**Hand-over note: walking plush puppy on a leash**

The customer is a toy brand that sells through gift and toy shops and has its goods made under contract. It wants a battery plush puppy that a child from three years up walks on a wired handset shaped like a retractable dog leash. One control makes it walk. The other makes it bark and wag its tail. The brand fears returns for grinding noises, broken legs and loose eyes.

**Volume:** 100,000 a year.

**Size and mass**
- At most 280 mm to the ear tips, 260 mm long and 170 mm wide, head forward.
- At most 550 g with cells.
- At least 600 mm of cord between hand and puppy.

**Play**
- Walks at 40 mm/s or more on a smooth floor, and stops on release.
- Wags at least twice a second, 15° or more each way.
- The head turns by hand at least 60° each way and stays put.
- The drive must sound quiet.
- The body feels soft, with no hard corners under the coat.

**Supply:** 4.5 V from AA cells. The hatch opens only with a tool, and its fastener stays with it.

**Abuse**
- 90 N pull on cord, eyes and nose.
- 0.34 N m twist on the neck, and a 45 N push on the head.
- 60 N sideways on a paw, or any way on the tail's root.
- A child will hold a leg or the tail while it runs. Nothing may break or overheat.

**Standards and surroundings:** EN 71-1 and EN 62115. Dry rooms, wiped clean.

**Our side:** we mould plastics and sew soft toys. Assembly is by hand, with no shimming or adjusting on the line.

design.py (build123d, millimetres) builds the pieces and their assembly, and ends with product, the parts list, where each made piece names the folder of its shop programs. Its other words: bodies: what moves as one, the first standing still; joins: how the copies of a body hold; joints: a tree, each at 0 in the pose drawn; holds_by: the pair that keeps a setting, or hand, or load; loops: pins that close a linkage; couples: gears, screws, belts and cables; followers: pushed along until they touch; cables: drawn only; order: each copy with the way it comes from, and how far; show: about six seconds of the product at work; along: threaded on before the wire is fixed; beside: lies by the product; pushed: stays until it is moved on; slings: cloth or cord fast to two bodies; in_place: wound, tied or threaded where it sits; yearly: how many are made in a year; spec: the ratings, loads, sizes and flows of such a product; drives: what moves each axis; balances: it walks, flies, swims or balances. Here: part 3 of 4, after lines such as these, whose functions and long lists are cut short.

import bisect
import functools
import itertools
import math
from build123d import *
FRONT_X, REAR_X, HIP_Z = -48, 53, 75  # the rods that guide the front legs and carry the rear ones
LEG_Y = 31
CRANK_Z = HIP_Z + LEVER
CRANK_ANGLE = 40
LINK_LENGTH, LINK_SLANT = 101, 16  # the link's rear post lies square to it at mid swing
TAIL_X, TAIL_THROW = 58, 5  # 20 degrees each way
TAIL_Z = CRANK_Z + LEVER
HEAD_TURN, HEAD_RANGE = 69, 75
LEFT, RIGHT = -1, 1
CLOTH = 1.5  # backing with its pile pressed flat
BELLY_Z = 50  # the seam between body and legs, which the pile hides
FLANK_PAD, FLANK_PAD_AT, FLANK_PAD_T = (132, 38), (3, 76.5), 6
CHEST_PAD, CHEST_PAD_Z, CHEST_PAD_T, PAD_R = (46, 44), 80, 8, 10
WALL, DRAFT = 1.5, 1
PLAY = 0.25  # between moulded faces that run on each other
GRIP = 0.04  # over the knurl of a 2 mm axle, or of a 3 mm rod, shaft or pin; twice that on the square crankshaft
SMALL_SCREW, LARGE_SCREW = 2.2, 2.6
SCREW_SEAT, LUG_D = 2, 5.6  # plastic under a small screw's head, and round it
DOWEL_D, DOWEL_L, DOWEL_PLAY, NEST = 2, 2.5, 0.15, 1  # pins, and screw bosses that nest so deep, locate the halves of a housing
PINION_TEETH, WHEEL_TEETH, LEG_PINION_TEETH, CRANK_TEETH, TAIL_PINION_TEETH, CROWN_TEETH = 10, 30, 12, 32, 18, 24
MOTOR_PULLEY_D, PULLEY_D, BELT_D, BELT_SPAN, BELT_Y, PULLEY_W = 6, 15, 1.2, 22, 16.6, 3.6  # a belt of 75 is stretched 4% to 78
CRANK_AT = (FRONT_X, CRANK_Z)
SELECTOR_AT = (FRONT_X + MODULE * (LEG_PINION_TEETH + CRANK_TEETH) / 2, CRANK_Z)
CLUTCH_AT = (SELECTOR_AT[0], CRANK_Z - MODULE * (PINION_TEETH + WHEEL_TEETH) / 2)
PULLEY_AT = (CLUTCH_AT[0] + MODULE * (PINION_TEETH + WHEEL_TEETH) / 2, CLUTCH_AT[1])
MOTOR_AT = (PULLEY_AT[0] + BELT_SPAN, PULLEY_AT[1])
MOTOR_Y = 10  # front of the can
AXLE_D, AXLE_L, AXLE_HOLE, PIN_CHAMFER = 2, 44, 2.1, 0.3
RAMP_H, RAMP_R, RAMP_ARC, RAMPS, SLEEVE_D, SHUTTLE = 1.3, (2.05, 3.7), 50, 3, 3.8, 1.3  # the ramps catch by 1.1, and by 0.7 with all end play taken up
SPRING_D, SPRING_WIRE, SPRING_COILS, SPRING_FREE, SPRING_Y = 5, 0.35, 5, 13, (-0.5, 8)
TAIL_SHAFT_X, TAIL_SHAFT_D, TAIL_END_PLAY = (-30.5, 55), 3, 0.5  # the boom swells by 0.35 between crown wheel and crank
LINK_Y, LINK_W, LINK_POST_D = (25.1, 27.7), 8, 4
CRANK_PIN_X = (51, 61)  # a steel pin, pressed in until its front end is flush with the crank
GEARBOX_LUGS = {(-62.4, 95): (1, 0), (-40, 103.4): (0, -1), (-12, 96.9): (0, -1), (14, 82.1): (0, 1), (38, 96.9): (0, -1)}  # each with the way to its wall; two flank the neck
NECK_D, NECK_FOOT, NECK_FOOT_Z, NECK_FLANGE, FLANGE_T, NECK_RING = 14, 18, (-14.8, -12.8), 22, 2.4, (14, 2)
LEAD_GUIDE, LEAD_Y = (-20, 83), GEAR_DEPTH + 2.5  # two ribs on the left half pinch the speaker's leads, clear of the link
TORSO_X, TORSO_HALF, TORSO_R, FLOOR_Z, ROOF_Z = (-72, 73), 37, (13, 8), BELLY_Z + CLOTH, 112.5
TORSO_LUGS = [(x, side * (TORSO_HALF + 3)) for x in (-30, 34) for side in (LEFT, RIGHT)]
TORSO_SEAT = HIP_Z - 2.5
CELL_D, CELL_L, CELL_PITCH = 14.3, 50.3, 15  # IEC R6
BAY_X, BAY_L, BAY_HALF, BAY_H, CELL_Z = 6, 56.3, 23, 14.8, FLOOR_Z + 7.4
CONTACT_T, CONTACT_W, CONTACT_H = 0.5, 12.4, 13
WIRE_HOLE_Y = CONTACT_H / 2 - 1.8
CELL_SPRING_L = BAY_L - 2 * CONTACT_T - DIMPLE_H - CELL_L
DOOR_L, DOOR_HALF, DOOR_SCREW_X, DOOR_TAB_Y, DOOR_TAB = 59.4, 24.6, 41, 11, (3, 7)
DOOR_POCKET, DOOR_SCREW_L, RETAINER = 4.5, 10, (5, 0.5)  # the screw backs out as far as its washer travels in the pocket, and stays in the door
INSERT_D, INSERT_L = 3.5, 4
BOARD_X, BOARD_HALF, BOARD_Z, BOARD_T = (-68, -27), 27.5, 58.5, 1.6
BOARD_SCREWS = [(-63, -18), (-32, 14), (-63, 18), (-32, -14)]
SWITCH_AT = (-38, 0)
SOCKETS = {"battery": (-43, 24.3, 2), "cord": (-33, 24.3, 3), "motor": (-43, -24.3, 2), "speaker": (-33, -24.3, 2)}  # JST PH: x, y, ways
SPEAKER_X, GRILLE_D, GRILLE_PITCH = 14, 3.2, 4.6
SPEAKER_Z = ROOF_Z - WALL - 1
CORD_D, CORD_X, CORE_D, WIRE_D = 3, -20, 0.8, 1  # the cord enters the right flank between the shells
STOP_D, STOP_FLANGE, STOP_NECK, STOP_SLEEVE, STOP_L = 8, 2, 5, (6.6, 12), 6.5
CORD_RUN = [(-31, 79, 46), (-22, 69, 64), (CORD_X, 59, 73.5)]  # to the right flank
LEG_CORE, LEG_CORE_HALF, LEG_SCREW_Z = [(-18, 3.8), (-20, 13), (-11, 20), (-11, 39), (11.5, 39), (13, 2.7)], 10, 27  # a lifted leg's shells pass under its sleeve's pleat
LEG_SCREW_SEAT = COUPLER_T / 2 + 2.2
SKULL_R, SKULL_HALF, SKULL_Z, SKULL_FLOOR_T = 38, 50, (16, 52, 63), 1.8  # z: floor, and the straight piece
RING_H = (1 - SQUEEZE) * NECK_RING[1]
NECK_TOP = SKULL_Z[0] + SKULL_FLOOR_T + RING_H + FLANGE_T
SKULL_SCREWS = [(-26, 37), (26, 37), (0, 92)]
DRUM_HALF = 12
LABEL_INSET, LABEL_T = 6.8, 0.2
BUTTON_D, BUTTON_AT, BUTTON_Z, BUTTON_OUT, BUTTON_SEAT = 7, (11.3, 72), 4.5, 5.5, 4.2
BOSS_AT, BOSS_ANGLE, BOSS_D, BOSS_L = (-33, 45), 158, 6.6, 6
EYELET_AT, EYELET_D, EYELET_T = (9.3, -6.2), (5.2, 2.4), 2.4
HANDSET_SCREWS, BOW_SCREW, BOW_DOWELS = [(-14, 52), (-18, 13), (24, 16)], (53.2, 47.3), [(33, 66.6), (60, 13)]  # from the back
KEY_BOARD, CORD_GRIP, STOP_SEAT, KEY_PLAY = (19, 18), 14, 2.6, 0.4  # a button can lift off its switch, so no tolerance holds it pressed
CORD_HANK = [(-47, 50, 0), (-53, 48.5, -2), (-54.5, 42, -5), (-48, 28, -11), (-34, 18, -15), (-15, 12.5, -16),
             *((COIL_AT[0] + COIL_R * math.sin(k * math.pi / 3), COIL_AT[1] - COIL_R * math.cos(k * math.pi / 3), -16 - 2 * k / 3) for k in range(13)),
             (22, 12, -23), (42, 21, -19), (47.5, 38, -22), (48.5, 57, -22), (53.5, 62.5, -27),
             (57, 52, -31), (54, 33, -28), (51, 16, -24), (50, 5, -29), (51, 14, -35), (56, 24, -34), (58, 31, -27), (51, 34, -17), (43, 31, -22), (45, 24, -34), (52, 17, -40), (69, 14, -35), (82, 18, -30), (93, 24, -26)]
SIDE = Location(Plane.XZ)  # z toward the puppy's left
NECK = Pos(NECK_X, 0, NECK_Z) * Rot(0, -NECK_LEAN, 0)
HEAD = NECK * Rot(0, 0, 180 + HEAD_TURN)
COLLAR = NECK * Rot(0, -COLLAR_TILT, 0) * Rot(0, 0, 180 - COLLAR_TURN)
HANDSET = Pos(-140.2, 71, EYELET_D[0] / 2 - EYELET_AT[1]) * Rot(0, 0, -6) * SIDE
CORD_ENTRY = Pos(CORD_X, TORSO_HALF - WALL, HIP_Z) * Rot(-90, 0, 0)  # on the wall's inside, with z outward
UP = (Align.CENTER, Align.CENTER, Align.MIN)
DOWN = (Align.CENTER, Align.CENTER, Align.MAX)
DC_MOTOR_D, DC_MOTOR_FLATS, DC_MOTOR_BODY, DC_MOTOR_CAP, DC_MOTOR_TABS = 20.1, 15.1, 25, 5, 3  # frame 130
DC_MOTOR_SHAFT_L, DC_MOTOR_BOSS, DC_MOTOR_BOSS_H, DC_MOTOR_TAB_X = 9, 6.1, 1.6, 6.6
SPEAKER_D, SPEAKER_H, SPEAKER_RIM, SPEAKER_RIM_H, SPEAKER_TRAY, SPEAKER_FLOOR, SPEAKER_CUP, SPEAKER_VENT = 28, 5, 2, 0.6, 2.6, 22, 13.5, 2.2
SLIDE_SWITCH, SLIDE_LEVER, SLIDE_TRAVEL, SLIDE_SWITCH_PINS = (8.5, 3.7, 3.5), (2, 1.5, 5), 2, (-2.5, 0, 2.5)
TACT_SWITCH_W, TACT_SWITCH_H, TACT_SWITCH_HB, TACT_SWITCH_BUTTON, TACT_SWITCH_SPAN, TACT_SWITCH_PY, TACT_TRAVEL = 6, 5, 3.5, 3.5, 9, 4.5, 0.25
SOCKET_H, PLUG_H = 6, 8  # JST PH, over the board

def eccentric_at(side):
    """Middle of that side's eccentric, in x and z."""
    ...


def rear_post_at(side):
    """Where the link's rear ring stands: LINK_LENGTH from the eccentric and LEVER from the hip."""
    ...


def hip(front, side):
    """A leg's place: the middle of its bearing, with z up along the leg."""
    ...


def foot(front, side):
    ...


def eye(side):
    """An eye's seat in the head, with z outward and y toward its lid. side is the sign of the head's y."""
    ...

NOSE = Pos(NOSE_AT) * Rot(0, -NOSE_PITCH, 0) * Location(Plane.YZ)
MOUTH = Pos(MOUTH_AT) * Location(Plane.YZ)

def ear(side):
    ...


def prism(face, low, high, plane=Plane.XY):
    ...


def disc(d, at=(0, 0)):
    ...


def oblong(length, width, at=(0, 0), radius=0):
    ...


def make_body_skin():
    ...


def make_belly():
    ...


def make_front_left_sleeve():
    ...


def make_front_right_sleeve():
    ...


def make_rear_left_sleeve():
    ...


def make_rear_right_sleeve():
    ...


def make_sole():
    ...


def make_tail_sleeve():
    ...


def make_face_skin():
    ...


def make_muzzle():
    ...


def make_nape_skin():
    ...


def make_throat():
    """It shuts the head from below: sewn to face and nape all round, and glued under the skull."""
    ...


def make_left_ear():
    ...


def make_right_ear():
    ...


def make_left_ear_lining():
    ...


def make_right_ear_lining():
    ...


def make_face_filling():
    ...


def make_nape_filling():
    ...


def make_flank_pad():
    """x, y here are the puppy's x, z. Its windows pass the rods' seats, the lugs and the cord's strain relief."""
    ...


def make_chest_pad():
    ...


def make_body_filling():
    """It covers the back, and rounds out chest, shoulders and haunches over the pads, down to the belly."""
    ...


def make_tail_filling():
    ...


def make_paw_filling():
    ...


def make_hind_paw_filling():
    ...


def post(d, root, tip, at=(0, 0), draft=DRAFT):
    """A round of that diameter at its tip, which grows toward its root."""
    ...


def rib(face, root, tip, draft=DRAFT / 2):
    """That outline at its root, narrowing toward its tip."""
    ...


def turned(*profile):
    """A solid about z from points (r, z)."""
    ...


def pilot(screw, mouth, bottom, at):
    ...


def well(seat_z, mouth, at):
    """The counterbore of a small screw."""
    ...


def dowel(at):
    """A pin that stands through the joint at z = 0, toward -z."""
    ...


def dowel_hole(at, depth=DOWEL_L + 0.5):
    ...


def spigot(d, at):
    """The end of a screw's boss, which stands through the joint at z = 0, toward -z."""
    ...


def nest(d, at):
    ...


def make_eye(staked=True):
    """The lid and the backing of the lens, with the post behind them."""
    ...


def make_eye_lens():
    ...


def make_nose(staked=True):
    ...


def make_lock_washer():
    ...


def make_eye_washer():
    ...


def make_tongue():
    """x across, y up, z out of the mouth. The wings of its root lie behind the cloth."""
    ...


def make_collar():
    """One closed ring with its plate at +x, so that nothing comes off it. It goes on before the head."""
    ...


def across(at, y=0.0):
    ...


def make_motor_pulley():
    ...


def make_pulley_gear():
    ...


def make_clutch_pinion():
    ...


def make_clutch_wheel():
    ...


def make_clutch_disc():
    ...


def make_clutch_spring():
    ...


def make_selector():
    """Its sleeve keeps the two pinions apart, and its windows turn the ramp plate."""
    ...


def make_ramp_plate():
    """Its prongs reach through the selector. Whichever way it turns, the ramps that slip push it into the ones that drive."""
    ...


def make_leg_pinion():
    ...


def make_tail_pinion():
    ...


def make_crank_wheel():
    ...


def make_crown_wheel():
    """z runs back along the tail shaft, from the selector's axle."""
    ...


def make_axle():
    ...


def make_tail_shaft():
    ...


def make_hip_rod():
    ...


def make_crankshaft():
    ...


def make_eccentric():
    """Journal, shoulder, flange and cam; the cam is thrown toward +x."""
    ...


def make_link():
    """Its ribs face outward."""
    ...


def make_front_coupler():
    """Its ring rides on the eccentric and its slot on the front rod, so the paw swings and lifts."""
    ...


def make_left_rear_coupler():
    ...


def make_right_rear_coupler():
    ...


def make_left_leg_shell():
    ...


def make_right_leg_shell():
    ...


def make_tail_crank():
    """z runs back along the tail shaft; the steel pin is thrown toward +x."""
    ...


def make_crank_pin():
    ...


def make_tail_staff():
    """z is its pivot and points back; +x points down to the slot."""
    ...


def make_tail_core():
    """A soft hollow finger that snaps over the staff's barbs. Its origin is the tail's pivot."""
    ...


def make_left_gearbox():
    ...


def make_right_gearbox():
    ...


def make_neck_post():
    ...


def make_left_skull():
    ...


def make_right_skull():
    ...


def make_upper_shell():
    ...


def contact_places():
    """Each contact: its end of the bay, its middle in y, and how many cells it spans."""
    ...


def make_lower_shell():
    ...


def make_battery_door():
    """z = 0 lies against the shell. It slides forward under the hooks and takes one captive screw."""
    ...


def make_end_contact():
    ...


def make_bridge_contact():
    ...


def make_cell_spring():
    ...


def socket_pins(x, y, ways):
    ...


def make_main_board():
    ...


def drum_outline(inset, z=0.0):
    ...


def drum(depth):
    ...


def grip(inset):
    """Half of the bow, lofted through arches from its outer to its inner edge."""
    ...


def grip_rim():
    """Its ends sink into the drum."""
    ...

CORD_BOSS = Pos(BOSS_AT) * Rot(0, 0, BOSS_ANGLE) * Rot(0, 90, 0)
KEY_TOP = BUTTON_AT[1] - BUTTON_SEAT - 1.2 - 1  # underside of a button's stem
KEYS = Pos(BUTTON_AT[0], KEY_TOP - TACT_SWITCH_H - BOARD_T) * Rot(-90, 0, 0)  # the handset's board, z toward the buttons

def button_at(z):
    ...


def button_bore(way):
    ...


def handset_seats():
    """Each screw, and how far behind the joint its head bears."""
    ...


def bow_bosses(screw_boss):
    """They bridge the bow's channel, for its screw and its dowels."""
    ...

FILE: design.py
def handset_half(front):
    floor, board_y = DRUM_HALF - 1, KEYS.position.Y + BOARD_T / 2
    with BuildPart() as half:
        add([drum(0), grip(0)])
        add(grip_rim())
        add((CORD_BOSS * prism(disc(BOSS_D), -1, BOSS_L)).split(Plane.XY))
        add(rib(oblong(EYELET_D[0], 8, (EYELET_AT[0], EYELET_AT[1] + 4 - EYELET_D[0] / 2), EYELET_D[0] / 2 - 0.1), 0, EYELET_T / 2))
        add([drum(WALL), grip(WALL)], mode=Mode.SUBTRACT)
        # the button's seat, the slots for the board, the seat of the cord's stop, and the jaws behind it
        inside = [rib(oblong(BUTTON_D + 3.4, 6, (BUTTON_AT[0], BUTTON_AT[1] - BUTTON_SEAT + 3)), floor, 0)]
        inside += [rib(oblong(WALL, BOARD_T + 3.4, (BUTTON_AT[0] + side * 6.5, board_y)), floor, 3) for side in (-1, 1)]
        inside += [rib(oblong(WALL, BOARD_T + 3.4, (BUTTON_AT[0] + side * (KEY_BOARD[0] + WALL + PLAY) / 2, board_y)), floor, 3) for side in (-1, 1)]
        inside += [Pos(BOSS_AT) * Rot(0, 0, BOSS_ANGLE) * rib(oblong(WALL, 7, (2.5 - CORD_GRIP, 0)), floor, CORD_D / 2 - 0.3)]
        inside += [Pos(BOSS_AT) * Rot(0, 0, BOSS_ANGLE) * rib(oblong(STOP_SEAT, STOP_D + 1, (-STOP_SEAT / 2, 0)), floor, 0)]
        add([solid & drum(WALL / 2) for solid in inside])
        add(prism(oblong(KEY_BOARD[0] + PLAY, BOARD_T + PLAY, (BUTTON_AT[0], board_y)), 0, KEY_BOARD[1] / 2 + 0.15), mode=Mode.SUBTRACT)
        add([button_bore(1), CORD_BOSS * prism(disc(CORD_D), -4, BOSS_L + 1), prism(disc(EYELET_D[1], EYELET_AT), -1, EYELET_T)], mode=Mode.SUBTRACT)
        if front:
            add([solid for at in HANDSET_SCREWS for solid in (post(2 * SMALL_SCREW + 0.4, floor, 0, at), spigot(2 * SMALL_SCREW + 0.4, at))])
            add([*bow_bosses(2 * SMALL_SCREW + 1.6), *map(dowel, BOW_DOWELS)])
            add([*(pilot(SMALL_SCREW, -NEST, floor - 1, at) for at in HANDSET_SCREWS), pilot(SMALL_SCREW, 0, 5.1, BOW_SCREW)], mode=Mode.SUBTRACT)
            add(prism(Face(drum_outline(LABEL_INSET - 0.2)), DRUM_HALF - LABEL_T - 0.1, DRUM_HALF + 1), mode=Mode.SUBTRACT)
        else:
            add([post(2 * SMALL_SCREW + 3.2, floor, 0, at) for at in HANDSET_SCREWS])
            add(bow_bosses(2 * SMALL_SCREW + 3.2))
            add([*(nest(2 * SMALL_SCREW + 0.4, at) for at in HANDSET_SCREWS), *map(dowel_hole, BOW_DOWELS)], mode=Mode.SUBTRACT)
            add([solid for at, seat_z in handset_seats() for solid in (well(seat_z, DRUM_HALF + 1, at), prism(disc(SMALL_SCREW + 0.2, at), -1, 4))], mode=Mode.SUBTRACT)
            mirror(about=Plane.XY, mode=Mode.REPLACE)
    return half.part


def make_handset_front():
    return handset_half(True)


def make_handset_back():
    return handset_half(False)


def make_label():
    with BuildPart() as label:
        add(prism(Face(drum_outline(LABEL_INSET)), 0, LABEL_T))
    return label.part


def make_button():
    """z = 0 is the handset's rim. The flange stops under its seat, and the stem stands on the switch."""
    r, seat_z, top, stem = BUTTON_D / 2, -BUTTON_SEAT - KEY_PLAY, BUTTON_OUT, KEY_TOP - BUTTON_AT[1]
    with BuildPart() as button:
        add(turned((0, top - 0.4), (r - 1.2, top - 0.3), (r - 0.9, top), (r - 0.5, top), (r - 0.1, top - 0.5), (r, seat_z), (r + 0.8, seat_z), (r + 0.8, seat_z - 1.2),
                   (r - 1.1, seat_z - 1.2), (r - 1.25, top - 1.7), (1.05, top - 1.7), (0.9, stem), (0, stem)))
    return button.part


KEY_PINS = socket_pins(0, 0, 3)


def make_handset_board():
    with BuildPart() as board:
        with BuildSketch():
            RectangleRounded(*KEY_BOARD, 0.5)
            with Locations(*KEY_PINS):
                Circle(0.75 / 2, mode=Mode.SUBTRACT)
        extrude(amount=BOARD_T)
    return board.part


# ---------------------------------------------------------------- bought parts
def motor_section(width):
    return (disc(width) & oblong(width + 1, DC_MOTOR_FLATS + width - DC_MOTOR_D)).face()


def make_motor():
    with BuildPart() as motor:
        add(prism(motor_section(DC_MOTOR_D), DC_MOTOR_CAP - DC_MOTOR_BODY, 0))
        fillet(motor.faces().sort_by(Axis.Z)[-1].edges(), 0.9)
        add(prism(motor_section(DC_MOTOR_D - 1), -DC_MOTOR_BODY, DC_MOTOR_CAP - DC_MOTOR_BODY))  # end cap
        Cylinder(DC_MOTOR_BOSS / 2, DC_MOTOR_BOSS_H, align=UP)
        Cylinder(AXLE_D / 2 + 0.02, 2 * DC_MOTOR_BOSS_H + 2, mode=Mode.SUBTRACT)
        with Locations((0, 0, -DC_MOTOR_BODY)):
            Cylinder(DC_MOTOR_BOSS / 2, DC_MOTOR_TABS / 2, align=DOWN)  # rear bearing
        with Locations((-DC_MOTOR_TAB_X, 0, -DC_MOTOR_BODY), (DC_MOTOR_TAB_X, 0, -DC_MOTOR_BODY)):
            Box(0.4, 2, DC_MOTOR_TABS, align=DOWN)  # terminals
    return motor.part


def make_motor_shaft():
    with BuildPart() as shaft:
        add(prism(disc(AXLE_D), -DC_MOTOR_BOSS_H - 0.9, DC_MOTOR_SHAFT_L))
        chamfer(shaft.edges().group_by(Axis.Z)[-1], 0.2)
    return shaft.part


def make_belt():
    r1, r2 = PULLEY_D / 2, MOTOR_PULLEY_D / 2
    a = math.asin((r1 - r2) / BELT_SPAN)
    top1, top2 = (r1 * math.sin(a), r1 * math.cos(a)), (BELT_SPAN + r2 * math.sin(a), r2 * math.cos(a))
    with BuildPart() as belt:
        with BuildLine() as middle:
            Line(top1, top2)
            ThreePointArc(top2, (BELT_SPAN + r2, 0), (top2[0], -top2[1]))
            Line((top2[0], -top2[1]), (top1[0], -top1[1]))
            ThreePointArc((top1[0], -top1[1]), (-r1, 0), top1)
        with BuildSketch(Plane(origin=(*top1, 0), z_dir=(math.cos(a), -math.sin(a), 0))):
            Circle(BELT_D / 2)
        sweep(path=middle.wire())
    return belt.part


def make_speaker_basket():
    a, b, g = SPEAKER_D / 2 - SPEAKER_RIM - 0.8, SPEAKER_FLOOR / 2, -SPEAKER_RIM_H
    with BuildPart() as basket:
        with BuildSketch(Plane.XZ):  # 0.5 mm sheet, pressed to a tray with a flat rim
            with BuildLine():
                Polyline((0, -SPEAKER_TRAY), (b, -SPEAKER_TRAY), (a, g), (SPEAKER_D / 2, g), (SPEAKER_D / 2, g - 0.5), (a + 0.5, g - 0.5), (b + 0.4, -SPEAKER_TRAY - 0.5), (0, -SPEAKER_TRAY - 0.5), close=True)
            make_face()
        revolve(axis=Axis.Z)
        with PolarLocations((SPEAKER_CUP + SPEAKER_FLOOR) / 4, 6):
            Cylinder(SPEAKER_VENT / 2, 100, mode=Mode.SUBTRACT)
        with Locations((0, 0, -SPEAKER_H)):
            Cylinder(SPEAKER_CUP / 2, SPEAKER_H - SPEAKER_TRAY, align=(Align.CENTER, Align.CENTER, Align.MIN))  # the magnet in its cup
        fillet(basket.edges().group_by(Axis.Z)[0], 0.5)
    return basket.part


def make_speaker_cone():
    a, g, c = SPEAKER_D / 2 - SPEAKER_RIM, -SPEAKER_RIM_H, SPEAKER_CUP * 0.36
    roll, low = 0.07 * SPEAKER_D, -SPEAKER_TRAY + 0.6
    with BuildPart() as cone:
        with BuildSketch(Plane.XZ):  # rim, roll, cone and dome: one curve drawn twice, 0.25 mm apart
            with BuildLine():
                for up in (0, 0.25):
                    Line((a - 0.02, g + up), (a - 0.8, g + up))
                    ThreePointArc((a - 0.8, g + up), (a - 0.8 - roll / 2, g + up + 0.1 * roll), (a - 0.8 - roll, g + up))
                    Line((a - 0.8 - roll, g + up), (c, low + up))
                    ThreePointArc((c, low + up), (c / 2, low + up + 0.19 * c), (0, low + up + 0.25 * c))
                Line((a - 0.02, g), (a - 0.02, g + 0.25))
                Line((0, low + 0.25 * c), (0, low + 0.25 * c + 0.25))
            make_face()
        revolve(axis=Axis.Z)
    return cone.part


def make_speaker_gasket():
    with BuildPart() as gasket:
        Cylinder(SPEAKER_D / 2, SPEAKER_RIM_H, align=(Align.CENTER, Align.CENTER, Align.MAX))
        Cylinder(SPEAKER_D / 2 - SPEAKER_RIM, SPEAKER_RIM_H, align=(Align.CENTER, Align.CENTER, Align.MAX), mode=Mode.SUBTRACT)
    return gasket.part


def make_speaker_terminals():
    wide = (SPEAKER_FLOOR - SPEAKER_CUP) / 2 - 0.6
    with BuildPart() as terminals:
        with Locations((0, -(SPEAKER_FLOOR + SPEAKER_CUP) / 4, -SPEAKER_TRAY - 0.5)):
            Box(SPEAKER_CUP * 0.38, wide, 0.6, align=(Align.CENTER, Align.CENTER, Align.MAX))
        with Locations((-SPEAKER_CUP * 0.1, -(SPEAKER_FLOOR + SPEAKER_CUP) / 4, -SPEAKER_TRAY - 1.1), (SPEAKER_CUP * 0.1, -(SPEAKER_FLOOR + SPEAKER_CUP) / 4, -SPEAKER_TRAY - 1.1)):
            Cylinder(min(wide, SPEAKER_CUP * 0.2) * 0.4, 0.2, align=(Align.CENTER, Align.CENTER, Align.MAX))  # solder
    return terminals.part


def make_slide_switch():
    (length, width, high), (lever_x, lever_y, _) = SLIDE_SWITCH, SLIDE_LEVER
    with BuildPart() as switch:
        Box(length - 0.4, width - 0.4, high, align=UP)
        with Locations((0, 0, 0.8)):
            Box(length, width, high - 0.8, align=UP)  # steel frame
        with Locations((0, 0, high)):
            Box(lever_x + SLIDE_TRAVEL + 0.2, lever_y + 0.2, 2, mode=Mode.SUBTRACT)
        with Locations(*[(x, 0, -1.2) for x in SLIDE_SWITCH_PINS]):
            Box(0.6, 0.4, 4)
    return switch.part


def make_slide_lever():
    with BuildPart() as lever:
        with Locations((-SLIDE_TRAVEL / 2, 0, SLIDE_SWITCH[2] - 0.95)):
            Box(*SLIDE_LEVER[:2], SLIDE_LEVER[2] + 0.95, align=UP)
    return lever.part


def make_tact_switch():
    side, span = TACT_SWITCH_W / 2, TACT_SWITCH_SPAN / 2
    with BuildPart() as switch:
        Box(TACT_SWITCH_W, TACT_SWITCH_W, TACT_SWITCH_HB - 0.4, align=UP)
        Box(TACT_SWITCH_W - 0.3, TACT_SWITCH_W - 0.3, TACT_SWITCH_HB, align=UP)  # steel cover
        with Locations((0, 0, TACT_SWITCH_HB)):
            Cylinder(TACT_SWITCH_BUTTON / 2 + 0.1, 2.6, mode=Mode.SUBTRACT)
        for y in (-TACT_SWITCH_PY / 2, TACT_SWITCH_PY / 2):
            with BuildSketch(Plane.XZ.offset(y)):
                Polygon((side - 0.3, 1), (side + 0.4, 1), (side + 0.4, 0), (span, 0), (span, 0.3), (side + 0.7, 0.3), (side + 0.7, 1.3), (side - 0.3, 1.3), align=None)
                mirror(about=Plane.YZ)
            extrude(amount=0.35, both=True)
    return switch.part


def make_tact_plunger():
    with BuildPart() as plunger:
        add(prism(disc(TACT_SWITCH_BUTTON), TACT_SWITCH_HB - 0.8, TACT_SWITCH_H))
        chamfer(plunger.faces().sort_by(Axis.Z)[-1].edges(), 0.15)
    return plunger.part


def plug_body(ways):
    with BuildPart() as plug:
        add([prism(oblong(2 * ways + 0.7 + GRIP, 3.3, (0, -0.55)), 1.5, SOCKET_H), prism(oblong(2 * ways + 1.8, 4.4, (0, -0.55)), SOCKET_H, PLUG_H)])
        add(prism(oblong(1.6, 1, (0, 1.15)), 1.5, SOCKET_H))  # key
    return plug.part


def socket(ways):
    with BuildPart() as housing:
        add(prism(oblong(2 * ways + 1.9, 4.5, (0, -0.55)), 0, SOCKET_H))
        add([prism(oblong(2 * ways + 0.7, 3.3, (0, -0.55)), 1.5, PLUG_H), prism(oblong(1.6, 2, (0, 1.6)), 1.5, PLUG_H)], mode=Mode.SUBTRACT)
        with Locations(*socket_pins(0, 0, ways)):
            Box(0.5, 0.5, 3.4, align=DOWN)
    return housing.part


def make_two_way_socket():
    return socket(2)


def make_three_way_socket():
    return socket(3)


def make_two_way_plug():
    return plug_body(2)


def make_three_way_plug():
    return plug_body(3)


def make_cell():
    r = CELL_D / 2
    with BuildPart() as cell:
        add(turned((0, 0), (r - 0.4, 0), (r, 0.5), (r, CELL_L - 1.7), (r - 0.4, CELL_L - 1.2), (2.55, CELL_L - 1.2), (2.55, CELL_L), (0, CELL_L)))
    return cell.part


def pan_screw(d, length, head, high, point):
    with BuildPart() as screw:
        add(turned((0, -length), (d * (0.1 if point > 1 else 0.38), -length), (d / 2, point - length), (d / 2, 0), (head / 2, 0), (head / 2, high), (0, high)))
        fillet(screw.faces().sort_by(Axis.Z)[-1].edges(), 0.45 * high)
        with Locations((0, 0, high)):
            for turn in (0, 90):
                Box(d, 0.25 * d, high, rotation=(0, 0, turn), mode=Mode.SUBTRACT)  # cross recess
    return screw.part


def make_screw():
    return pan_screw(SMALL_SCREW, 8, 4.2, 1.83, 1.76)


def make_board_screw():
    return pan_screw(SMALL_SCREW, 6.5, 4.2, 1.83, 1.76)


def make_leg_screw():
    return pan_screw(SMALL_SCREW, 12, 4.2, 1.83, 1.76)


def make_torso_screw():
    return pan_screw(LARGE_SCREW, 10, 4.9, 2.16, 2.08)


def make_bow_screw():
    return make_board_screw()


def make_door_screw():
    return pan_screw(2.5, DOOR_SCREW_L, 5, 2.1, 0.3)


def make_screw_retainer():
    with BuildPart() as washer:
        Cylinder(RETAINER[0] / 2, RETAINER[1], align=UP)
        Cylinder(1.25, RETAINER[1], align=UP, mode=Mode.SUBTRACT)
    return washer.part


def make_door_insert():
    with BuildPart() as insert:
        Cylinder(INSERT_D / 2, INSERT_L, align=DOWN)
        Cylinder(1.25, INSERT_L, align=DOWN, mode=Mode.SUBTRACT)
    return insert.part


def make_neck_ring():
    with BuildPart() as ring:
        Torus(sum(NECK_RING) / 2, NECK_RING[1] / 2)
    return ring.part


def make_strain_relief():
    """z = 0 lies on the inside of the torso's wall; the sleeve reaches out through the cloth."""
    r, flange, neck, (sleeve_d, length), outside = CORD_D / 2, STOP_D / 2, STOP_NECK / 2, STOP_SLEEVE, WALL + 0.1
    with BuildPart() as relief:
        add(turned((r, -STOP_FLANGE), (flange, -STOP_FLANGE), (flange, -0.1), (neck, -0.1), (neck, outside), (flange, outside), (flange, outside + STOP_FLANGE),
                   (sleeve_d / 2, outside + STOP_FLANGE), (sleeve_d / 2, length), (r + 0.6, length + 1.5), (r, length + 1.5)))
    return relief.part


def make_cord_stop():
    with BuildPart() as stop:
        Cylinder(STOP_D / 2, STOP_L, align=DOWN)
        chamfer(stop.edges().filter_by(GeomType.CIRCLE), 0.5)
        Cylinder(CORD_D / 2, STOP_L, align=DOWN, mode=Mode.SUBTRACT)
    return stop.part


# ---------------------------------------------------------------- places
SIDES = (LEFT, RIGHT)
LEGS = [(front, side) for front in (True, False) for side in SIDES]
LEG_NAMES = ["front left", "front right", "rear left", "rear right"]
ALONG = Rot(0, 90, 0)  # z toward the tail
FLIP = Rot(180, 0, 0)
CRANK = across(CRANK_AT) * Rot(0, 0, -CRANK_ANGLE)
CORD_BOSS_PLACE = HANDSET * CORD_BOSS
BOARD_TOP = BOARD_Z + BOARD_T
TWO_WAY = [name for name, (_, _, ways) in SOCKETS.items() if ways == 2]
CELLS = [(CELL_PITCH, -1), (0, 1), (-CELL_PITCH, -1)]  # y, and the end that its plus pole faces


def link_place(side):
    (x0, z0), (x1, z1) = eccentric_at(side), rear_post_at(side)
    return Pos(x0, side * sum(LINK_Y) / 2, z0) * SIDE * Rot(0, 0, math.degrees(math.atan2(z1 - z0, x1 - x0))) * Rot(90 + 90 * side, 0, 0)


def bay_end(end, y, inset=0.0):
    """On an end wall of the cells' bay, with z into the bay and y up."""
    return Location(Plane((BAY_X + end * (BAY_L / 2 - inset), y, CELL_Z), x_dir=(0, -end, 0), z_dir=(-end, 0, 0)))


def socket_place(name):
    return Pos(*SOCKETS[name][:2], BOARD_TOP)


def point(place, *at):
    return [round(v, 3) for v in (place * Pos(at or (0, 0, 0))).position]


def way(place, *toward):
    return [round(v, 5) for v in (Pos(-place.position) * place * Pos(toward)).position]


def lead(d, finish, *points):
    """A cable on the torso, smooth through those points."""
    points = [Vector(p) for p in points]
    runs = [(b - a).normalized() for a, b in zip(points, points[1:])]
    spans = [(b - a).length for a, b in zip(points, points[1:])]
    turns = [runs[0], *((a * long_b + b * long_a).normalized() for a, b, long_a, long_b in zip(runs, runs[1:], spans, spans[1:])), runs[-1]]
    return {"d": d, "finish": finish, "through": [["torso", [round(v, 2) for v in p], [round(v, 3) for v in t]] for p, t in zip(points, turns)]}


def into_plug(name, pin):
    """The last points of a lead."""
    (x, y), top = socket_pins(*SOCKETS[name])[pin], BOARD_TOP + PLUG_H
    return [(x, y, top + 0.4), (x, y, top)]


def guided(offset):
    """A lead's way down between the gearbox's ribs."""
    x, z = LEAD_GUIDE
    return [(x + offset, -LEAD_Y, z + up) for up in (4.5, 2.5, -2.5, -4.5)]


def leads():
    """The motor's and the speaker's leads are long enough to be plugged in with the drive and the upper shell lying beside; their slack lies by the tail shaft's boom."""
    top, (mx, mz) = BOARD_TOP + PLUG_H, MOTOR_AT
    front, rear, tab_z = BAY_X - BAY_L / 2, BAY_X + BAY_L / 2, CELL_Z + WIRE_HOLE_Y
    plug_x = lambda name, pin: socket_pins(*SOCKETS[name])[pin][0]
    cables = [
        lead(WIRE_D, "red plastic", (front, CELL_PITCH, tab_z), (front - 3, CELL_PITCH, tab_z + 0.5), (-30, 18.5, 66.5), (-38, 19.6, 67), (-40, 22.6, 69.8), (-41.6, 24.1, 70), *into_plug("battery", 1)),
        lead(WIRE_D, "black plastic", (rear, -CELL_PITCH, tab_z), (rear + 3, -CELL_PITCH, tab_z + 0.5), (rear + 7, -9, 67), (rear + 7, 8, 69), (rear - 2, 19, 69.2), (15, LEAD_Y, 69.2), (-14, LEAD_Y, 69.2), (-26, LEAD_Y, 70.5), (-33, LEAD_Y, 73), (-41, 23.6, 72.5), *into_plug("battery", 0)),
    ]
    for pin, finish in enumerate(("red plastic", "black plastic")):
        x, y, z = mx + (2 * pin - 1) * DC_MOTOR_TAB_X, MOTOR_Y - DC_MOTOR_BODY - DC_MOTOR_TABS, top + 3.4 - 1.2 * pin
        loop = [*((bend, -LEAD_Y, mz + 1 - 2 * pin) for bend in (x + 3, x + 5, 9)), (20 - pin, -15, mz - pin), (30 - 2 * pin, -11, 75), (29 - 2 * pin, -17, z), (12, -LEAD_Y, z)]
        cables.append(lead(WIRE_D, finish, (x, y, mz), (x, y - 2, mz), *loop, (-14, -LEAD_Y - 0.3, z), (-27, -26.2, z), (-36, -26.2, z), (plug_x("motor", pin) + 2, -25.2, z - 0.3), *into_plug("motor", pin)))
        x, y, z = SPEAKER_X + (2 * pin - 1) * SPEAKER_CUP / 10, -(SPEAKER_FLOOR + SPEAKER_CUP) / 4, SPEAKER_Z - SPEAKER_TRAY - 1.3
        loop = [(x + 7, -12 + pin, 100), (36, -12, 100 + 1.2 * pin), (44 + 1.2 * pin, -13, 92), (39, -16, 84 - 1.2 * pin), (26, -18, 86 - 1.2 * pin), (12, -19, 97 - 1.2 * pin), (-2, -21, 99 - 1.2 * pin)]
        cables.append(lead(WIRE_D, "yellow plastic", (x, y, z), (x + 0.5, y - 0.5, z - 2.5), *loop, (-14, -LEAD_Y, 96.5 - 1.2 * pin), *guided(1.1 * (pin - 0.5)), (plug_x("speaker", pin) + 3, -23.6, 73.8 - 1.1 * pin), *into_plug("speaker", pin)))
    for pin, finish in enumerate(("white plastic", "black plastic", "blue plastic")):
        dx, y = 0.9 * (pin - 1), TORSO_HALF - WALL - STOP_FLANGE
        under_link = [(CORD_X + dx, y - 1, HIP_Z - 0.6), (CORD_X + dx, y - 2, HIP_Z - 3.5), (CORD_X - 3 + dx, 30.5, 68.5 + dx), (-28, 27.5 + dx, 69.5 + dx), (plug_x("cord", pin) + 1.8, 25.2, 70.5 - dx)]
        cables.append(lead(CORE_D, finish, (CORD_X + dx, y, HIP_Z), *under_link, *into_plug("cord", pin)))
        tail = HANDSET * KEYS * FLIP * Pos(*KEY_PINS[pin], PLUG_H)
        cables.append(lead(CORE_D, finish, point(CORD_BOSS_PLACE, dx, 0, -CORD_GRIP), point(CORD_BOSS_PLACE, dx, 0, -CORD_GRIP - 4), point(tail, -9, 0, 12 + pin), point(tail, -1.5, 0, 5), point(tail, 0, 0, 1), point(tail)))
    outside = [point(HANDSET, *at) for at in CORD_HANK]
    return [*cables, lead(CORD_D, PURPLE, point(CORD_BOSS_PLACE, 0, 0, -CORD_GRIP), point(CORD_BOSS_PLACE, 0, 0, BOSS_L), *outside, *CORD_RUN, *(point(CORD_ENTRY, 0, 0, z) for z in (STOP_SLEEVE[1] + 4, STOP_SLEEVE[1], -STOP_FLANGE)))]


PINK, PALE_PINK, BLUE, WHITE, PURPLE = "#f3c3d6 fabric", "#f1dde8 fabric", "#cfe2ee fabric", "#f0f0f4 fabric", "#8a2aa0 plastic"

if __name__ == "__main__":
    sole, eye_back, eye_lens, eye_washer = make_sole(), make_eye(), make_eye_lens(), make_eye_washer()

    fore_filling, hind_filling, flank_pad = make_paw_filling(), make_hind_paw_filling(), make_flank_pad()
    axle, hip_rod, eccentric, link, front_coupler = make_axle(), make_hip_rod(), make_eccentric(), make_link(), make_front_coupler()
    left_leg_shell, right_leg_shell, screw, leg_screw, torso_screw = make_left_leg_shell(), make_right_leg_shell(), make_screw(), make_leg_screw(), make_torso_screw()
    end_contact, bridge_contact, cell_spring, cell = make_end_contact(), make_bridge_contact(), make_cell_spring(), make_cell()
    two_way_socket, two_way_plug, three_way_socket, three_way_plug = make_two_way_socket(), make_two_way_plug(), make_three_way_socket(), make_three_way_plug()
    button, tact_switch, tact_plunger, board_screw = make_button(), make_tact_switch(), make_tact_plunger(), make_board_screw()
    screw_places = [
        *(SIDE * Pos(*at, -SCREW_SEAT) * FLIP for at in GEARBOX_LUGS),
        *(HEAD * SIDE * Pos(*at, SCREW_SEAT + NEST) for at in SKULL_SCREWS),
        *(HANDSET * Pos(*at, -SCREW_SEAT - NEST) * FLIP for at in HANDSET_SCREWS),
    ]
    motor_place, speaker_place, switch_place = across(MOTOR_AT, MOTOR_Y), Pos(SPEAKER_X, 0, SPEAKER_Z), Pos(*SWITCH_AT, BOARD_Z) * FLIP
    key_places = [HANDSET * KEYS * Pos(0, -z, BOARD_T) for z in (BUTTON_Z, -BUTTON_Z)]
    cord_sockets = [socket_place("cord"), HANDSET * KEYS * FLIP]
    assembly = Compound(children=[
        Pos() * make_lower_shell(),  # Lower shell-1
        Pos() * make_upper_shell(),  # Upper shell-1
        *[Pos(*at, TORSO_SEAT) * FLIP * torso_screw for at in TORSO_LUGS],  # Torso screw
        Pos(0, 0, FLOOR_Z) * make_battery_door(),  # Battery door-1
        Pos(DOOR_SCREW_X, 0, FLOOR_Z - DOOR_POCKET - WALL) * FLIP * make_door_screw(),  # Door screw-1
        Pos(DOOR_SCREW_X, 0, FLOOR_Z) * FLIP * make_screw_retainer(),  # Screw retainer-1
        Pos(DOOR_SCREW_X, 0, FLOOR_Z) * FLIP * make_door_insert(),  # Door insert-1
        *[bay_end(end, y) * end_contact for end, y, _ in contact_places()[:2]],  # End contact
        *[bay_end(end, y) * bridge_contact for end, y, _ in contact_places()[2:]],  # Bridge contact
        *[bay_end(-plus, y, CONTACT_T) * cell_spring for y, plus in CELLS],  # Cell spring
        *[bay_end(-plus, y, CONTACT_T + CELL_SPRING_L) * cell for y, plus in CELLS],  # Cell
        Pos(0, 0, BOARD_Z) * make_main_board(),  # Main board-1
        *[Pos(*at, BOARD_TOP) * board_screw for at in BOARD_SCREWS],  # Board screw
        switch_place * make_slide_switch(),  # Power switch-1
        switch_place * make_slide_lever(),  # Switch lever-1
        *[socket_place(name) * two_way_socket for name in TWO_WAY],  # Two-way socket
        *[socket_place(name) * two_way_plug for name in TWO_WAY],  # Two-way plug
        *[place * three_way_socket for place in cord_sockets],  # Three-way socket
        *[place * three_way_plug for place in cord_sockets],  # Three-way plug
        speaker_place * make_speaker_basket(),  # Speaker basket-1
        speaker_place * make_speaker_cone(),  # Speaker cone-1
        speaker_place * make_speaker_gasket(),  # Speaker gasket-1
        speaker_place * make_speaker_terminals(),  # Speaker terminals-1
        CORD_ENTRY * make_strain_relief(),  # Strain relief-1
        CORD_BOSS_PLACE * Pos(0, 0, -STOP_SEAT) * make_cord_stop(),  # Cord stop-1
        *[place * screw for place in screw_places],  # Screw
        HANDSET * Pos(*BOW_SCREW, -SCREW_SEAT) * FLIP * make_bow_screw(),  # Bow screw-1
        SIDE * make_left_gearbox(),  # Left gearbox-1
        SIDE * make_right_gearbox(),  # Right gearbox-1
        motor_place * make_motor(),  # Motor-1
        motor_place * make_motor_shaft(),  # Motor shaft-1
        across(MOTOR_AT) * make_motor_pulley(),  # Motor pulley-1
        across(PULLEY_AT, BELT_Y) * make_belt(),  # Belt-1
        *[across(at) * axle for at in (PULLEY_AT, CLUTCH_AT, SELECTOR_AT)],  # Axle
        across(PULLEY_AT) * make_pulley_gear(),  # Pulley gear-1
        across(CLUTCH_AT) * make_clutch_wheel(),  # Clutch wheel-1
        across(CLUTCH_AT) * make_clutch_disc(),  # Clutch disc-1
        across(CLUTCH_AT, SPRING_Y[0]) * make_clutch_spring(),  # Clutch spring-1
        across(CLUTCH_AT) * make_clutch_pinion(),  # Clutch pinion-1
        across(SELECTOR_AT) * make_selector(),  # Selector-1
        across(SELECTOR_AT) * make_ramp_plate(),  # Ramp plate-1
        across(SELECTOR_AT) * make_leg_pinion(),  # Leg pinion-1
        across(SELECTOR_AT) * make_tail_pinion(),  # Tail pinion-1
        across(CRANK_AT) * make_crank_wheel(),  # Crank wheel-1
        CRANK * make_crankshaft(),  # Crankshaft-1
        *[CRANK * Rot(0, turn, 0) * eccentric for turn in (180, 0)],  # Eccentric
        *[across((x, HIP_Z)) * hip_rod for x in (FRONT_X, REAR_X)],  # Hip rod
        *[link_place(side) * link for side in SIDES],  # Link
        *[hip(True, side) * SIDE * front_coupler for side in SIDES],  # Front coupler
        hip(False, LEFT) * SIDE * make_left_rear_coupler(),  # Left rear coupler-1
        hip(False, RIGHT) * SIDE * make_right_rear_coupler(),  # Right rear coupler-1
        *[foot(*which) * SIDE * left_leg_shell for which in LEGS],  # Left leg shell
        *[foot(*which) * SIDE * right_leg_shell for which in LEGS],  # Right leg shell
        *[foot(*which) * SIDE * Pos(0, LEG_SCREW_Z, LEG_SCREW_SEAT) * leg_screw for which in LEGS],  # Leg screw
        Pos(SELECTOR_AT[0], 0, CRANK_Z) * ALONG * make_crown_wheel(),  # Crown wheel-1
        Pos(sum(TAIL_SHAFT_X) / 2, 0, CRANK_Z) * ALONG * make_tail_shaft(),  # Tail shaft-1
        Pos(0, 0, CRANK_Z) * ALONG * make_tail_crank(),  # Tail crank-1
        Pos(sum(CRANK_PIN_X) / 2, 0, CRANK_Z - TAIL_THROW) * ALONG * make_crank_pin(),  # Crank pin-1
        Pos(TAIL_X, 0, TAIL_Z) * ALONG * make_tail_staff(),  # Tail staff-1
        Pos(TAIL_X, 0, TAIL_Z) * make_tail_core(),  # Tail core-1
        NECK * make_neck_post(),  # Neck post-1
        NECK * Pos(0, 0, NECK_TOP - FLANGE_T - RING_H / 2) * make_neck_ring(),  # Neck ring-1
        HEAD * make_left_skull(),  # Left skull-1
        HEAD * make_right_skull(),  # Right skull-1
        Pos(0, 0, BELLY_Z) * make_belly(),  # Belly-1
        *[SIDE * Pos(0, 0, z) * flank_pad for z in (TORSO_HALF, -TORSO_HALF - FLANK_PAD_T)],  # Flank pad
        Pos(TORSO_X[0] - CHEST_PAD_T, 0, CHEST_PAD_Z) * Location(Plane.YZ) * make_chest_pad(),  # Chest pad-1
        Pos() * make_body_filling(),  # Body filling-1
        Pos() * make_body_skin(),  # Body skin-1
        Pos() * make_front_left_sleeve(),  # Front left sleeve-1
        Pos() * make_front_right_sleeve(),  # Front right sleeve-1
        Pos() * make_rear_left_sleeve(),  # Rear left sleeve-1
        Pos() * make_rear_right_sleeve(),  # Rear right sleeve-1
        *[foot(*which) * sole for which in LEGS],  # Sole
        *[foot(True, side) * fore_filling for side in SIDES],  # Paw filling
        *[foot(False, side) * hind_filling for side in SIDES],  # Hind paw filling
        Pos() * make_tail_filling(),  # Tail filling-1
        Pos() * make_tail_sleeve(),  # Tail sleeve-1
        HEAD * make_face_filling(),  # Face filling-1
        HEAD * make_nape_filling(),  # Nape filling-1
        HEAD * make_face_skin(),  # Face skin-1
        HEAD * make_muzzle(),  # Muzzle-1
        HEAD * make_nape_skin(),  # Nape skin-1
        HEAD * Pos(0, 0, SKULL_Z[0] - CLOTH) * make_throat(),  # Throat-1
        HEAD * ear(1) * make_left_ear(),  # Left ear-1
        HEAD * ear(1) * make_left_ear_lining(),  # Left ear lining-1
        HEAD * ear(-1) * make_right_ear(),  # Right ear-1
        HEAD * ear(-1) * make_right_ear_lining(),  # Right ear lining-1
        *[HEAD * eye(side) * eye_back for side in (1, -1)],  # Eye
        *[HEAD * eye(side) * eye_lens for side in (1, -1)],  # Eye lens
        HEAD * NOSE * make_nose(),  # Nose-1
        *[HEAD * eye(side) * Pos(0, 0, -CLOTH) * eye_washer for side in (1, -1)],  # Eye washer
        HEAD * NOSE * Pos(0, 0, -CLOTH) * make_lock_washer(),  # Lock washer-1
        HEAD * MOUTH * make_tongue(),  # Tongue-1
        COLLAR * make_collar(),  # Collar-1
        HANDSET * make_handset_front(),  # Handset front-1
        HANDSET * make_handset_back(),  # Handset back-1
        HANDSET * Pos(0, 0, DRUM_HALF - LABEL_T - 0.1) * make_label(),  # Label-1
        HANDSET * KEYS * make_handset_board(),  # Handset board-1
        *[place * tact_switch for place in key_places],  # Key switch
        *[place * tact_plunger for place in key_places],  # Key plunger
        *[HANDSET * button_at(z) * button for z in (BUTTON_Z, -BUTTON_Z)],  # Button
    ])


def made(name, material, finish, **more):
    return {name: {"folder": name.lower().replace(" ", "_"), "material": material, "finish": finish, **more}}


def bought(name, what, material, finish, grams, **more):
    return {name: {"bought": what, "material": material, "finish": finish, "grams": grams, **more}}


def copies(name, first, last):
    return [f"{name}-{n}" for n in range(first, last + 1)]


def put(names, toward, travel):
    return {"put": names if isinstance(names, list) else [names], "from": list(toward), "travel": travel}


def group(name, first, *steps):
    return {"group": name, "steps": [{"put": first if isinstance(first, list) else [first]}, *steps]}


def against(direction):
    return [-v for v in direction]


def swing(name, on, at):
    return {"name": name, "type": "hinge", "on": on, "moves": name, "at": at, "axis": Y}


def on_axle(name, at):
    return swing(name, "torso", [at[0], 0, at[1]])


ACETAL, MOTOR, SPEAKER = "acetal (POM)", "small brushed DC motor 130, 6 V, 12500 rpm, knurled shaft", "small loudspeaker 28 x 5, 8 ohm, 0.5 W"
SLIDE, TACT = "slide switch SPDT, 8.5 x 3.7, 2 mm travel, lever 5", "tactile switch 6 x 6 x 5, surface mount, 1.6 N"
ABS_PIECES = ["Lower shell", "Upper shell", "Battery door", "Left leg shell", "Right leg shell", "Tail staff", "Neck post", "Left skull", "Right skull"]
ACETAL_PIECES = ["Motor pulley", "Pulley gear", "Clutch wheel", "Clutch disc", "Clutch pinion", "Selector", "Ramp plate", "Leg pinion", "Tail pinion", "Crank wheel", "Crown wheel",
                 "Eccentric", "Link", "Front coupler", "Left rear coupler", "Right rear coupler", "Tail crank", "Lock washer", "Eye washer"]
PLUSH = {"Body skin": PALE_PINK, "Belly": PINK, "Front left sleeve": WHITE, "Front right sleeve": PINK, "Rear left sleeve": PINK, "Rear right sleeve": BLUE, "Sole": "#d8c6b8 fabric",
         "Tail sleeve": BLUE, "Face skin": BLUE, "Nape skin": BLUE, "Throat": WHITE, "Muzzle": WHITE, "Left ear": PINK, "Right ear": PINK, "Left ear lining": "#f8ccd6 fabric", "Right ear lining": "#f8ccd6 fabric"}
FILLINGS = {"Body filling": 4.2, "Face filling": 7, "Nape filling": 4, "Tail filling": 1.3, "Paw filling": 0.8, "Hind paw filling": 0.7}  # grams, at 30 to 50 kg/m3
X, Y, Z, BACK_Y, DOWN_Z = (1, 0, 0), (0, 1, 0), (0, 0, 1), (0, -1, 0), (0, 0, -1)
COUPLERS = ["Front coupler-1", "Front coupler-2", "Left rear coupler-1", "Right rear coupler-1"]
LINKS = ["left link", "right link"]
SLEEVES = [f"{name.capitalize()} sleeve-1" for name in LEG_NAMES]
WADS = [*copies("Paw filling", 1, 2), *copies("Hind paw filling", 1, 2)]
PADS = [*copies("Flank pad", 1, 2), "Chest pad-1"]
WASHERS = [*copies("Eye washer", 1, 2), "Lock washer-1"]
GEARBOX_SCREWS, HEAD_SCREWS, DRUM_SCREWS = copies("Screw", 1, 5), copies("Screw", 6, 8), copies("Screw", 9, 11)
EARS = [(f"{side} ear-1", f"{side} ear lining-1") for side in ("Left", "Right")]
FORWARD, HEAD_LEFT, LABEL_SIDE = way(HEAD, 1, 0, 0), way(HEAD, 0, 1, 0), way(HANDSET, 0, 0, 1)
STAGE = WHEEL_TEETH / PINION_TEETH
STRIDE, WAG = 360 * STAGE**2 * CRANK_TEETH / LEG_PINION_TEETH, 360 * STAGE**2 * CROWN_TEETH / TAIL_PINION_TEETH  # degrees of the large pulley

product = {
    "name": "Walking plush puppy with leash handset",
    "yearly": 100000,
    "balances": True,  # it walks
    "pieces": functools.reduce(dict.__or__, [
        *(made(name, "ABS", "#eceae4 plastic") for name in ABS_PIECES),
        *(made(name, "PA6", "white plastic") for name in ("Left gearbox", "Right gearbox")),  # the axles run in their greased holes
        *(made(name, ACETAL, "white plastic") for name in ACETAL_PIECES),
        *(made(name, "fabric", finish) for name, finish in PLUSH.items()),
        *(made(name, "ABS", PURPLE) for name in ("Handset front", "Handset back", "Button")),
        made("Collar", "TPE", "#a23cc0 plastic"),
        made("Tail core", "TPE", "white plastic"),
        *(made(name, "foam", "white fabric") for name in ("Flank pad", "Chest pad")),
        *(made(name, "ABS", "black plastic", set=True) for name in ("Eye", "Nose")),
        made("Eye lens", "acrylic", "clear"),
        made("Tongue", "TPE", "#ffaed4 plastic"),
        made("Label", "PET", "#702482 plastic"),
        *(made(name, "steel C45", "steel") for name in ("Axle", "Tail shaft", "Crank pin", "Hip rod", "Crankshaft")),
        *(made(name, "spring steel", "nickel") for name in ("End contact", "Bridge contact")),
        made("Cell spring", "spring steel", "nickel"),
        made("Clutch spring", "spring steel", "steel"),
        *(made(name, "FR4", "green plastic") for name in ("Main board", "Handset board")),
        *(bought(name, "polyester fibre filling", "felt", "white fabric", grams) for name, grams in FILLINGS.items()),
        bought("Motor", MOTOR, "steel", "zinc steel", 16.6),
        bought("Motor shaft", MOTOR, "steel", "steel", 0.27),
        bought("Belt", "round belt 1.2 x 75, endless", "polyurethane", "black rubber", 0.1, flexible=True),
        bought("Speaker basket", SPEAKER, "steel", "zinc steel", 5.2),
        bought("Speaker cone", SPEAKER, "paper or polyester film", "black plastic", 0.16, flexible=True),
        bought("Speaker gasket", SPEAKER, "grey board", "grey plastic", 0.08),
        bought("Speaker terminals", SPEAKER, "brass", "tin", 0.03),
        bought("Power switch", SLIDE, "steel", "zinc steel", 0.24),
        bought("Switch lever", SLIDE, "pom", "black plastic", 0.04),
        bought("Key switch", TACT, "pa6", "black plastic", 0.25),
        bought("Key plunger", TACT, "pom", "black plastic", 0.03),
        bought("Two-way socket", "JST PH board socket B2B-PH-K, 2 A", "pa66", "white plastic", 0.12),
        bought("Three-way socket", "JST PH board socket B3B-PH-K, 2 A", "pa66", "white plastic", 0.17),
        bought("Two-way plug", "JST PH crimp plug PHR-2, 2 A", "pa66", "white plastic", 0.1),
        bought("Three-way plug", "JST PH crimp plug PHR-3, 2 A", "pa66", "white plastic", 0.14),
        bought("Strain relief", "grooved strain relief, moulded onto the 3 mm three-core lead by its maker, holds 90 N", "PVC", PURPLE, 0.6),
        bought("Cord stop", "cord stop 8 x 6.5, moulded onto the 3 mm three-core lead by its maker, holds 90 N", "PVC", PURPLE, 0.35),
        bought("Screw retainer", "nylon retaining washer for M2.5 screws, 5 x 0.5", "pa66", "white plastic", 0.01,
               threads=[{"male": False, "d": 2.5, "pitch": 0.45, "from": [0, 0, 0], "to": [0, 0, RETAINER[1]]}]),
        {name: {"bought": what} for name, what in (("Screw", "TAPPING 2.2x8"), ("Board screw", "TAPPING 2.2x6.5"), ("Leg screw", "TAPPING 2.2x12"), ("Torso screw", "TAPPING 2.6x10"),
                                                   ("Bow screw", "TAPPING 2.2x6.5"), ("Door screw", f"ISO7045 M2.5x{DOOR_SCREW_L}"), ("Door insert", "INSERT M2.5x4"), ("Neck ring", "ORING 14x2"), ("Cell", "CELL AA"))},
    ]),
    "bodies": {
        "torso": ["Lower shell-1"],
        "rotor": ["Motor shaft-1", "Motor pulley-1"],
        "pulley": ["Pulley gear-1", "Axle-1"],
        "clutch": ["Clutch wheel-1", "Clutch disc-1", "Clutch spring-1", "Clutch pinion-1", "Axle-2"],
        "selector": ["Selector-1"],
        "ramp plate": ["Ramp plate-1"],
        "leg pinion": ["Leg pinion-1"],
        "crank": ["Crankshaft-1", "Crank wheel-1", "Eccentric-1", "Eccentric-2"],
        "left link": ["Link-1"],
        "right link": ["Link-2"],
        **{f"{name} leg": [coupler, *(f"{piece}-{n}" for piece in ("Left leg shell", "Right leg shell", "Leg screw", "Sole")), wad, sleeve]
           for n, (name, coupler, wad, sleeve) in enumerate(zip(LEG_NAMES, COUPLERS, WADS, SLEEVES), 1)},
        "tail pinion": ["Tail pinion-1", "Axle-3"],
        "tail shaft": ["Tail shaft-1", "Crown wheel-1", "Tail crank-1", "Crank pin-1"],
        "tail": ["Tail staff-1", "Tail core-1", "Tail filling-1", "Tail sleeve-1"],
        "head": ["Left skull-1", "Right skull-1", *HEAD_SCREWS, "Throat-1", "Face filling-1", "Nape filling-1", "Face skin-1", "Muzzle-1", "Nape skin-1", *EARS[0], *EARS[1],
                 *copies("Eye", 1, 2), *copies("Eye lens", 1, 2), "Nose-1", *WASHERS, "Tongue-1"],
        "walk button": ["Button-1", "Key plunger-1"],
        "bark button": ["Button-2", "Key plunger-2"],
        "switch": ["Switch lever-1"],
    },
    "joins": [
        *([a, b, "press"] for a, b in (
            ("Motor pulley-1", "Motor shaft-1"), ("Pulley gear-1", "Axle-1"), ("Clutch pinion-1", "Axle-2"), ("Clutch disc-1", "Axle-2"), ("Tail pinion-1", "Axle-3"),
            ("Crank wheel-1", "Crankshaft-1"), ("Eccentric-1", "Crankshaft-1"), ("Eccentric-2", "Crankshaft-1"), ("Crown wheel-1", "Tail shaft-1"), ("Tail crank-1", "Tail shaft-1"), ("Crank pin-1", "Tail crank-1"),
            ("Hip rod-1", "Left gearbox-1"), ("Hip rod-2", "Left gearbox-1"))),
        ["Door insert-1", "Lower shell-1", "press"],
        *([name, washer, "stake"] for name, washer in zip(("Eye-1", "Eye-2", "Nose-1"), WASHERS)),
        *([f"{kind} contact-{n}", "Lower shell-1", "glue"] for kind in ("End", "Bridge") for n in (1, 2)),
        *([f"Two-way plug-{n}", f"Two-way socket-{n}", "press"] for n in (1, 2, 3)),
        *([f"Three-way plug-{n}", f"Three-way socket-{n}", "press"] for n in (1, 2)),
        *([name, "Main board-1", "solder"] for name in ("Power switch-1", *copies("Two-way socket", 1, 3), "Three-way socket-1")),
        *([name, "Handset board-1", "solder"] for name in ("Key switch-1", "Key switch-2", "Three-way socket-2")),
        *([f"Cell spring-{n}", plate, "solder"] for n, plate in enumerate(("Bridge contact-1", "Bridge contact-2", "End contact-2"), 1)),
        *([a, b, "glue"] for a, b in (("Speaker gasket-1", "Upper shell-1"), ("Belly-1", "Lower shell-1"), ("Label-1", "Handset front-1"), ("Eye lens-1", "Eye-1"), ("Eye lens-2", "Eye-2"),
                                      ("Throat-1", "Left skull-1"), ("Throat-1", "Right skull-1"), ("Tail sleeve-1", "Tail filling-1"),
                                      ("Eye-1", "Face skin-1"), ("Eye-2", "Face skin-1"), ("Nose-1", "Muzzle-1"))),
        *([name, "Lower shell-1", "glue"] for name in PADS),
        ["Collar-1", "Body skin-1", "rests"],  # it lies round the neck, and can't pass the head
        ["Tail core-1", "Tail staff-1", "snap"],
        *([a, b, "sew"] for a, b in (("Body skin-1", "Belly-1"), ("Tail sleeve-1", "Body skin-1"), ("Muzzle-1", "Face skin-1"), ("Nape skin-1", "Face skin-1"), ("Tongue-1", "Muzzle-1"))),
        *([sleeve, other, "sew"] for n, sleeve in enumerate(SLEEVES, 1) for other in ("Body skin-1", "Belly-1", f"Sole-{n}")),
        *(["Throat-1", skin, "sew"] for skin in ("Face skin-1", "Nape skin-1")),
        *([a, b, "sew"] for back, lining in EARS for a, b in ((back, lining), (back, "Nape skin-1"), (lining, "Face skin-1"))),
    ],
    "joints": [
        *(on_axle(name, at) for name, at in (("pulley", PULLEY_AT), ("rotor", MOTOR_AT), ("clutch", CLUTCH_AT), ("selector", SELECTOR_AT), ("leg pinion", SELECTOR_AT), ("tail pinion", SELECTOR_AT))),
        {**on_axle("ramp plate", SELECTOR_AT), "type": "slide", "on": "selector", "range": [0, SHUTTLE], "holds_by": "load"},
        {**on_axle("crank", CRANK_AT), "name": "walk"},
        *(hinge for front, rear, link_name, side in zip(LEG_NAMES, LEG_NAMES[2:], LINKS, SIDES) for hinge in (
            swing(f"{rear} leg", "torso", point(hip(False, side))),
            swing(link_name, f"{rear} leg", point(link_place(side), LINK_LENGTH, 0, 0)),
            swing(f"{front} leg", link_name, point(hip(True, side))))),
        {"name": "wag", "type": "hinge", "on": "torso", "moves": "tail shaft", "at": [0, 0, CRANK_Z], "axis": X},
        {"name": "tail", "type": "hinge", "on": "torso", "moves": "tail", "at": [TAIL_X, 0, TAIL_Z], "axis": X},
        {"name": "neck", "type": "hinge", "on": "torso", "moves": "head", "at": point(NECK, 0, 0, SKULL_Z[0]), "axis": way(NECK, 0, 0, 1),
         "range": [-HEAD_RANGE - HEAD_TURN, HEAD_RANGE - HEAD_TURN], "holds_by": ["Neck ring-1", "Left skull-1"]},
        *({"name": name, "type": "slide", "on": "torso", "moves": name, "at": point(HANDSET * button_at(z)), "axis": way(HANDSET, 0, -1, 0), "range": [0, TACT_TRAVEL]}
          for name, z in (("walk button", BUTTON_Z), ("bark button", -BUTTON_Z))),
        {"name": "switch", "type": "slide", "on": "torso", "moves": "switch", "at": [*SWITCH_AT, FLOOR_Z], "axis": X, "range": [0, SLIDE_TRAVEL]},
    ],
    "loops": [
        *({"type": "slot", "between": [f"{name} leg", "torso"], "at": [FRONT_X, side * LEG_Y, HIP_Z], "axis": Y, "along": way(hip(True, side), 0, 0, 1)} for name, side in zip(LEG_NAMES, SIDES)),
        *({"between": [name, "crank"], "at": point(link_place(side)), "axis": Y} for name, side in zip(LINKS, SIDES)),
        {"type": "slot", "between": ["tail", "tail shaft"], "at": [TAIL_X, 0, CRANK_Z - TAIL_THROW], "axis": X, "along": Z},
    ],
    "couples": [
        {"follows": "rotor", "drive": "pulley", "between": ["Motor pulley-1", "Pulley gear-1"], "belt": "Belt-1"},
        {"follows": "clutch", "drive": "pulley", "ratio": -1 / STAGE, "between": ["Clutch wheel-1", "Pulley gear-1"]},
        {"follows": "selector", "drive": "clutch", "ratio": -1 / STAGE, "between": ["Selector-1", "Clutch pinion-1"]},
        {"follows": "walk", "drive": "leg pinion", "ratio": -LEG_PINION_TEETH / CRANK_TEETH, "between": ["Crank wheel-1", "Leg pinion-1"]},
        {"follows": "wag", "drive": "tail pinion", "ratio": TAIL_PINION_TEETH / CROWN_TEETH, "between": ["Crown wheel-1", "Tail pinion-1"]},
    ],
    # The ramp plate pushes the leg pinion when the motor runs forward, and the tail pinion when it runs in reverse.
    "followers": [{"joint": name, "between": [f"{name.capitalize()}-1", "Ramp plate-1"], "pushed": True} for name in ("leg pinion", "tail pinion")],
    "slings": [*([sleeve, "torso", f"{name} leg"] for sleeve, name in zip(SLEEVES, LEG_NAMES)), ["Tail sleeve-1", "torso", "tail"]],
    # One motor, 1 mN m at 5400 rpm. From the large pulley, 24:1 gives the crankshaft 35 mN m at 90 rpm, and 12:1 gives the tail three wags a second.
    "drives": [{"joint": "pulley", "by": ["Motor-1", "Motor shaft-1"], "rated": 0.0022, "peak": 0.006, "speed": 12960}],
    # Supply: three AA cells, 4.5 V, through the slide switch, a resettable fuse (0.75 A hold) and a polarity guard to one rail; 0.3 A walking, 0.7 A with the motor stalled or while it barks.
    # Motor: a bridge of four MOSFETs (4 A) on the main board, red and black leads to the motor socket; forward walks, reverse wags.
    # A held leg slips the clutch at 0.42 A. A jammed motor trips a resettable fuse of its own (0.35 A hold), and the controller ends every run after 20 s until the button is let go.
    # Speaker: NPN stage from the controller, yellow leads to the speaker socket.
    # Buttons: two controller inputs and ground, through the three cores of the cord. Letting go stops the motor; there are no brakes or encoders.
    "cables": leads(),
    "order": [
        group("crank", "Crankshaft-1", put("Crank wheel-1", BACK_Y, 25)),
        group("tail pinion", "Axle-3", put("Tail pinion-1", BACK_Y, 25)),
        group("clutch", "Axle-2", put("Clutch pinion-1", BACK_Y, 28), put("Clutch spring-1", Y, 28), put("Clutch wheel-1", Y, 22), put("Clutch disc-1", Y, 16)),
        group("pulley", "Axle-1", put("Pulley gear-1", Y, 20)),
        group("motor", ["Motor-1", "Motor shaft-1"], put("Motor pulley-1", Y, 12)),
        group("tail drive", "Tail shaft-1", put("Crown wheel-1", against(X), 16), put("Tail crank-1", X, 10), put("Crank pin-1", X, 12), put("Tail staff-1", X, 16)),
        group("neck", "Neck post-1", {"put": ["Neck ring-1"], "in_place": "wound"}),  # it is stretched over the flange, as the belt is over its pulleys
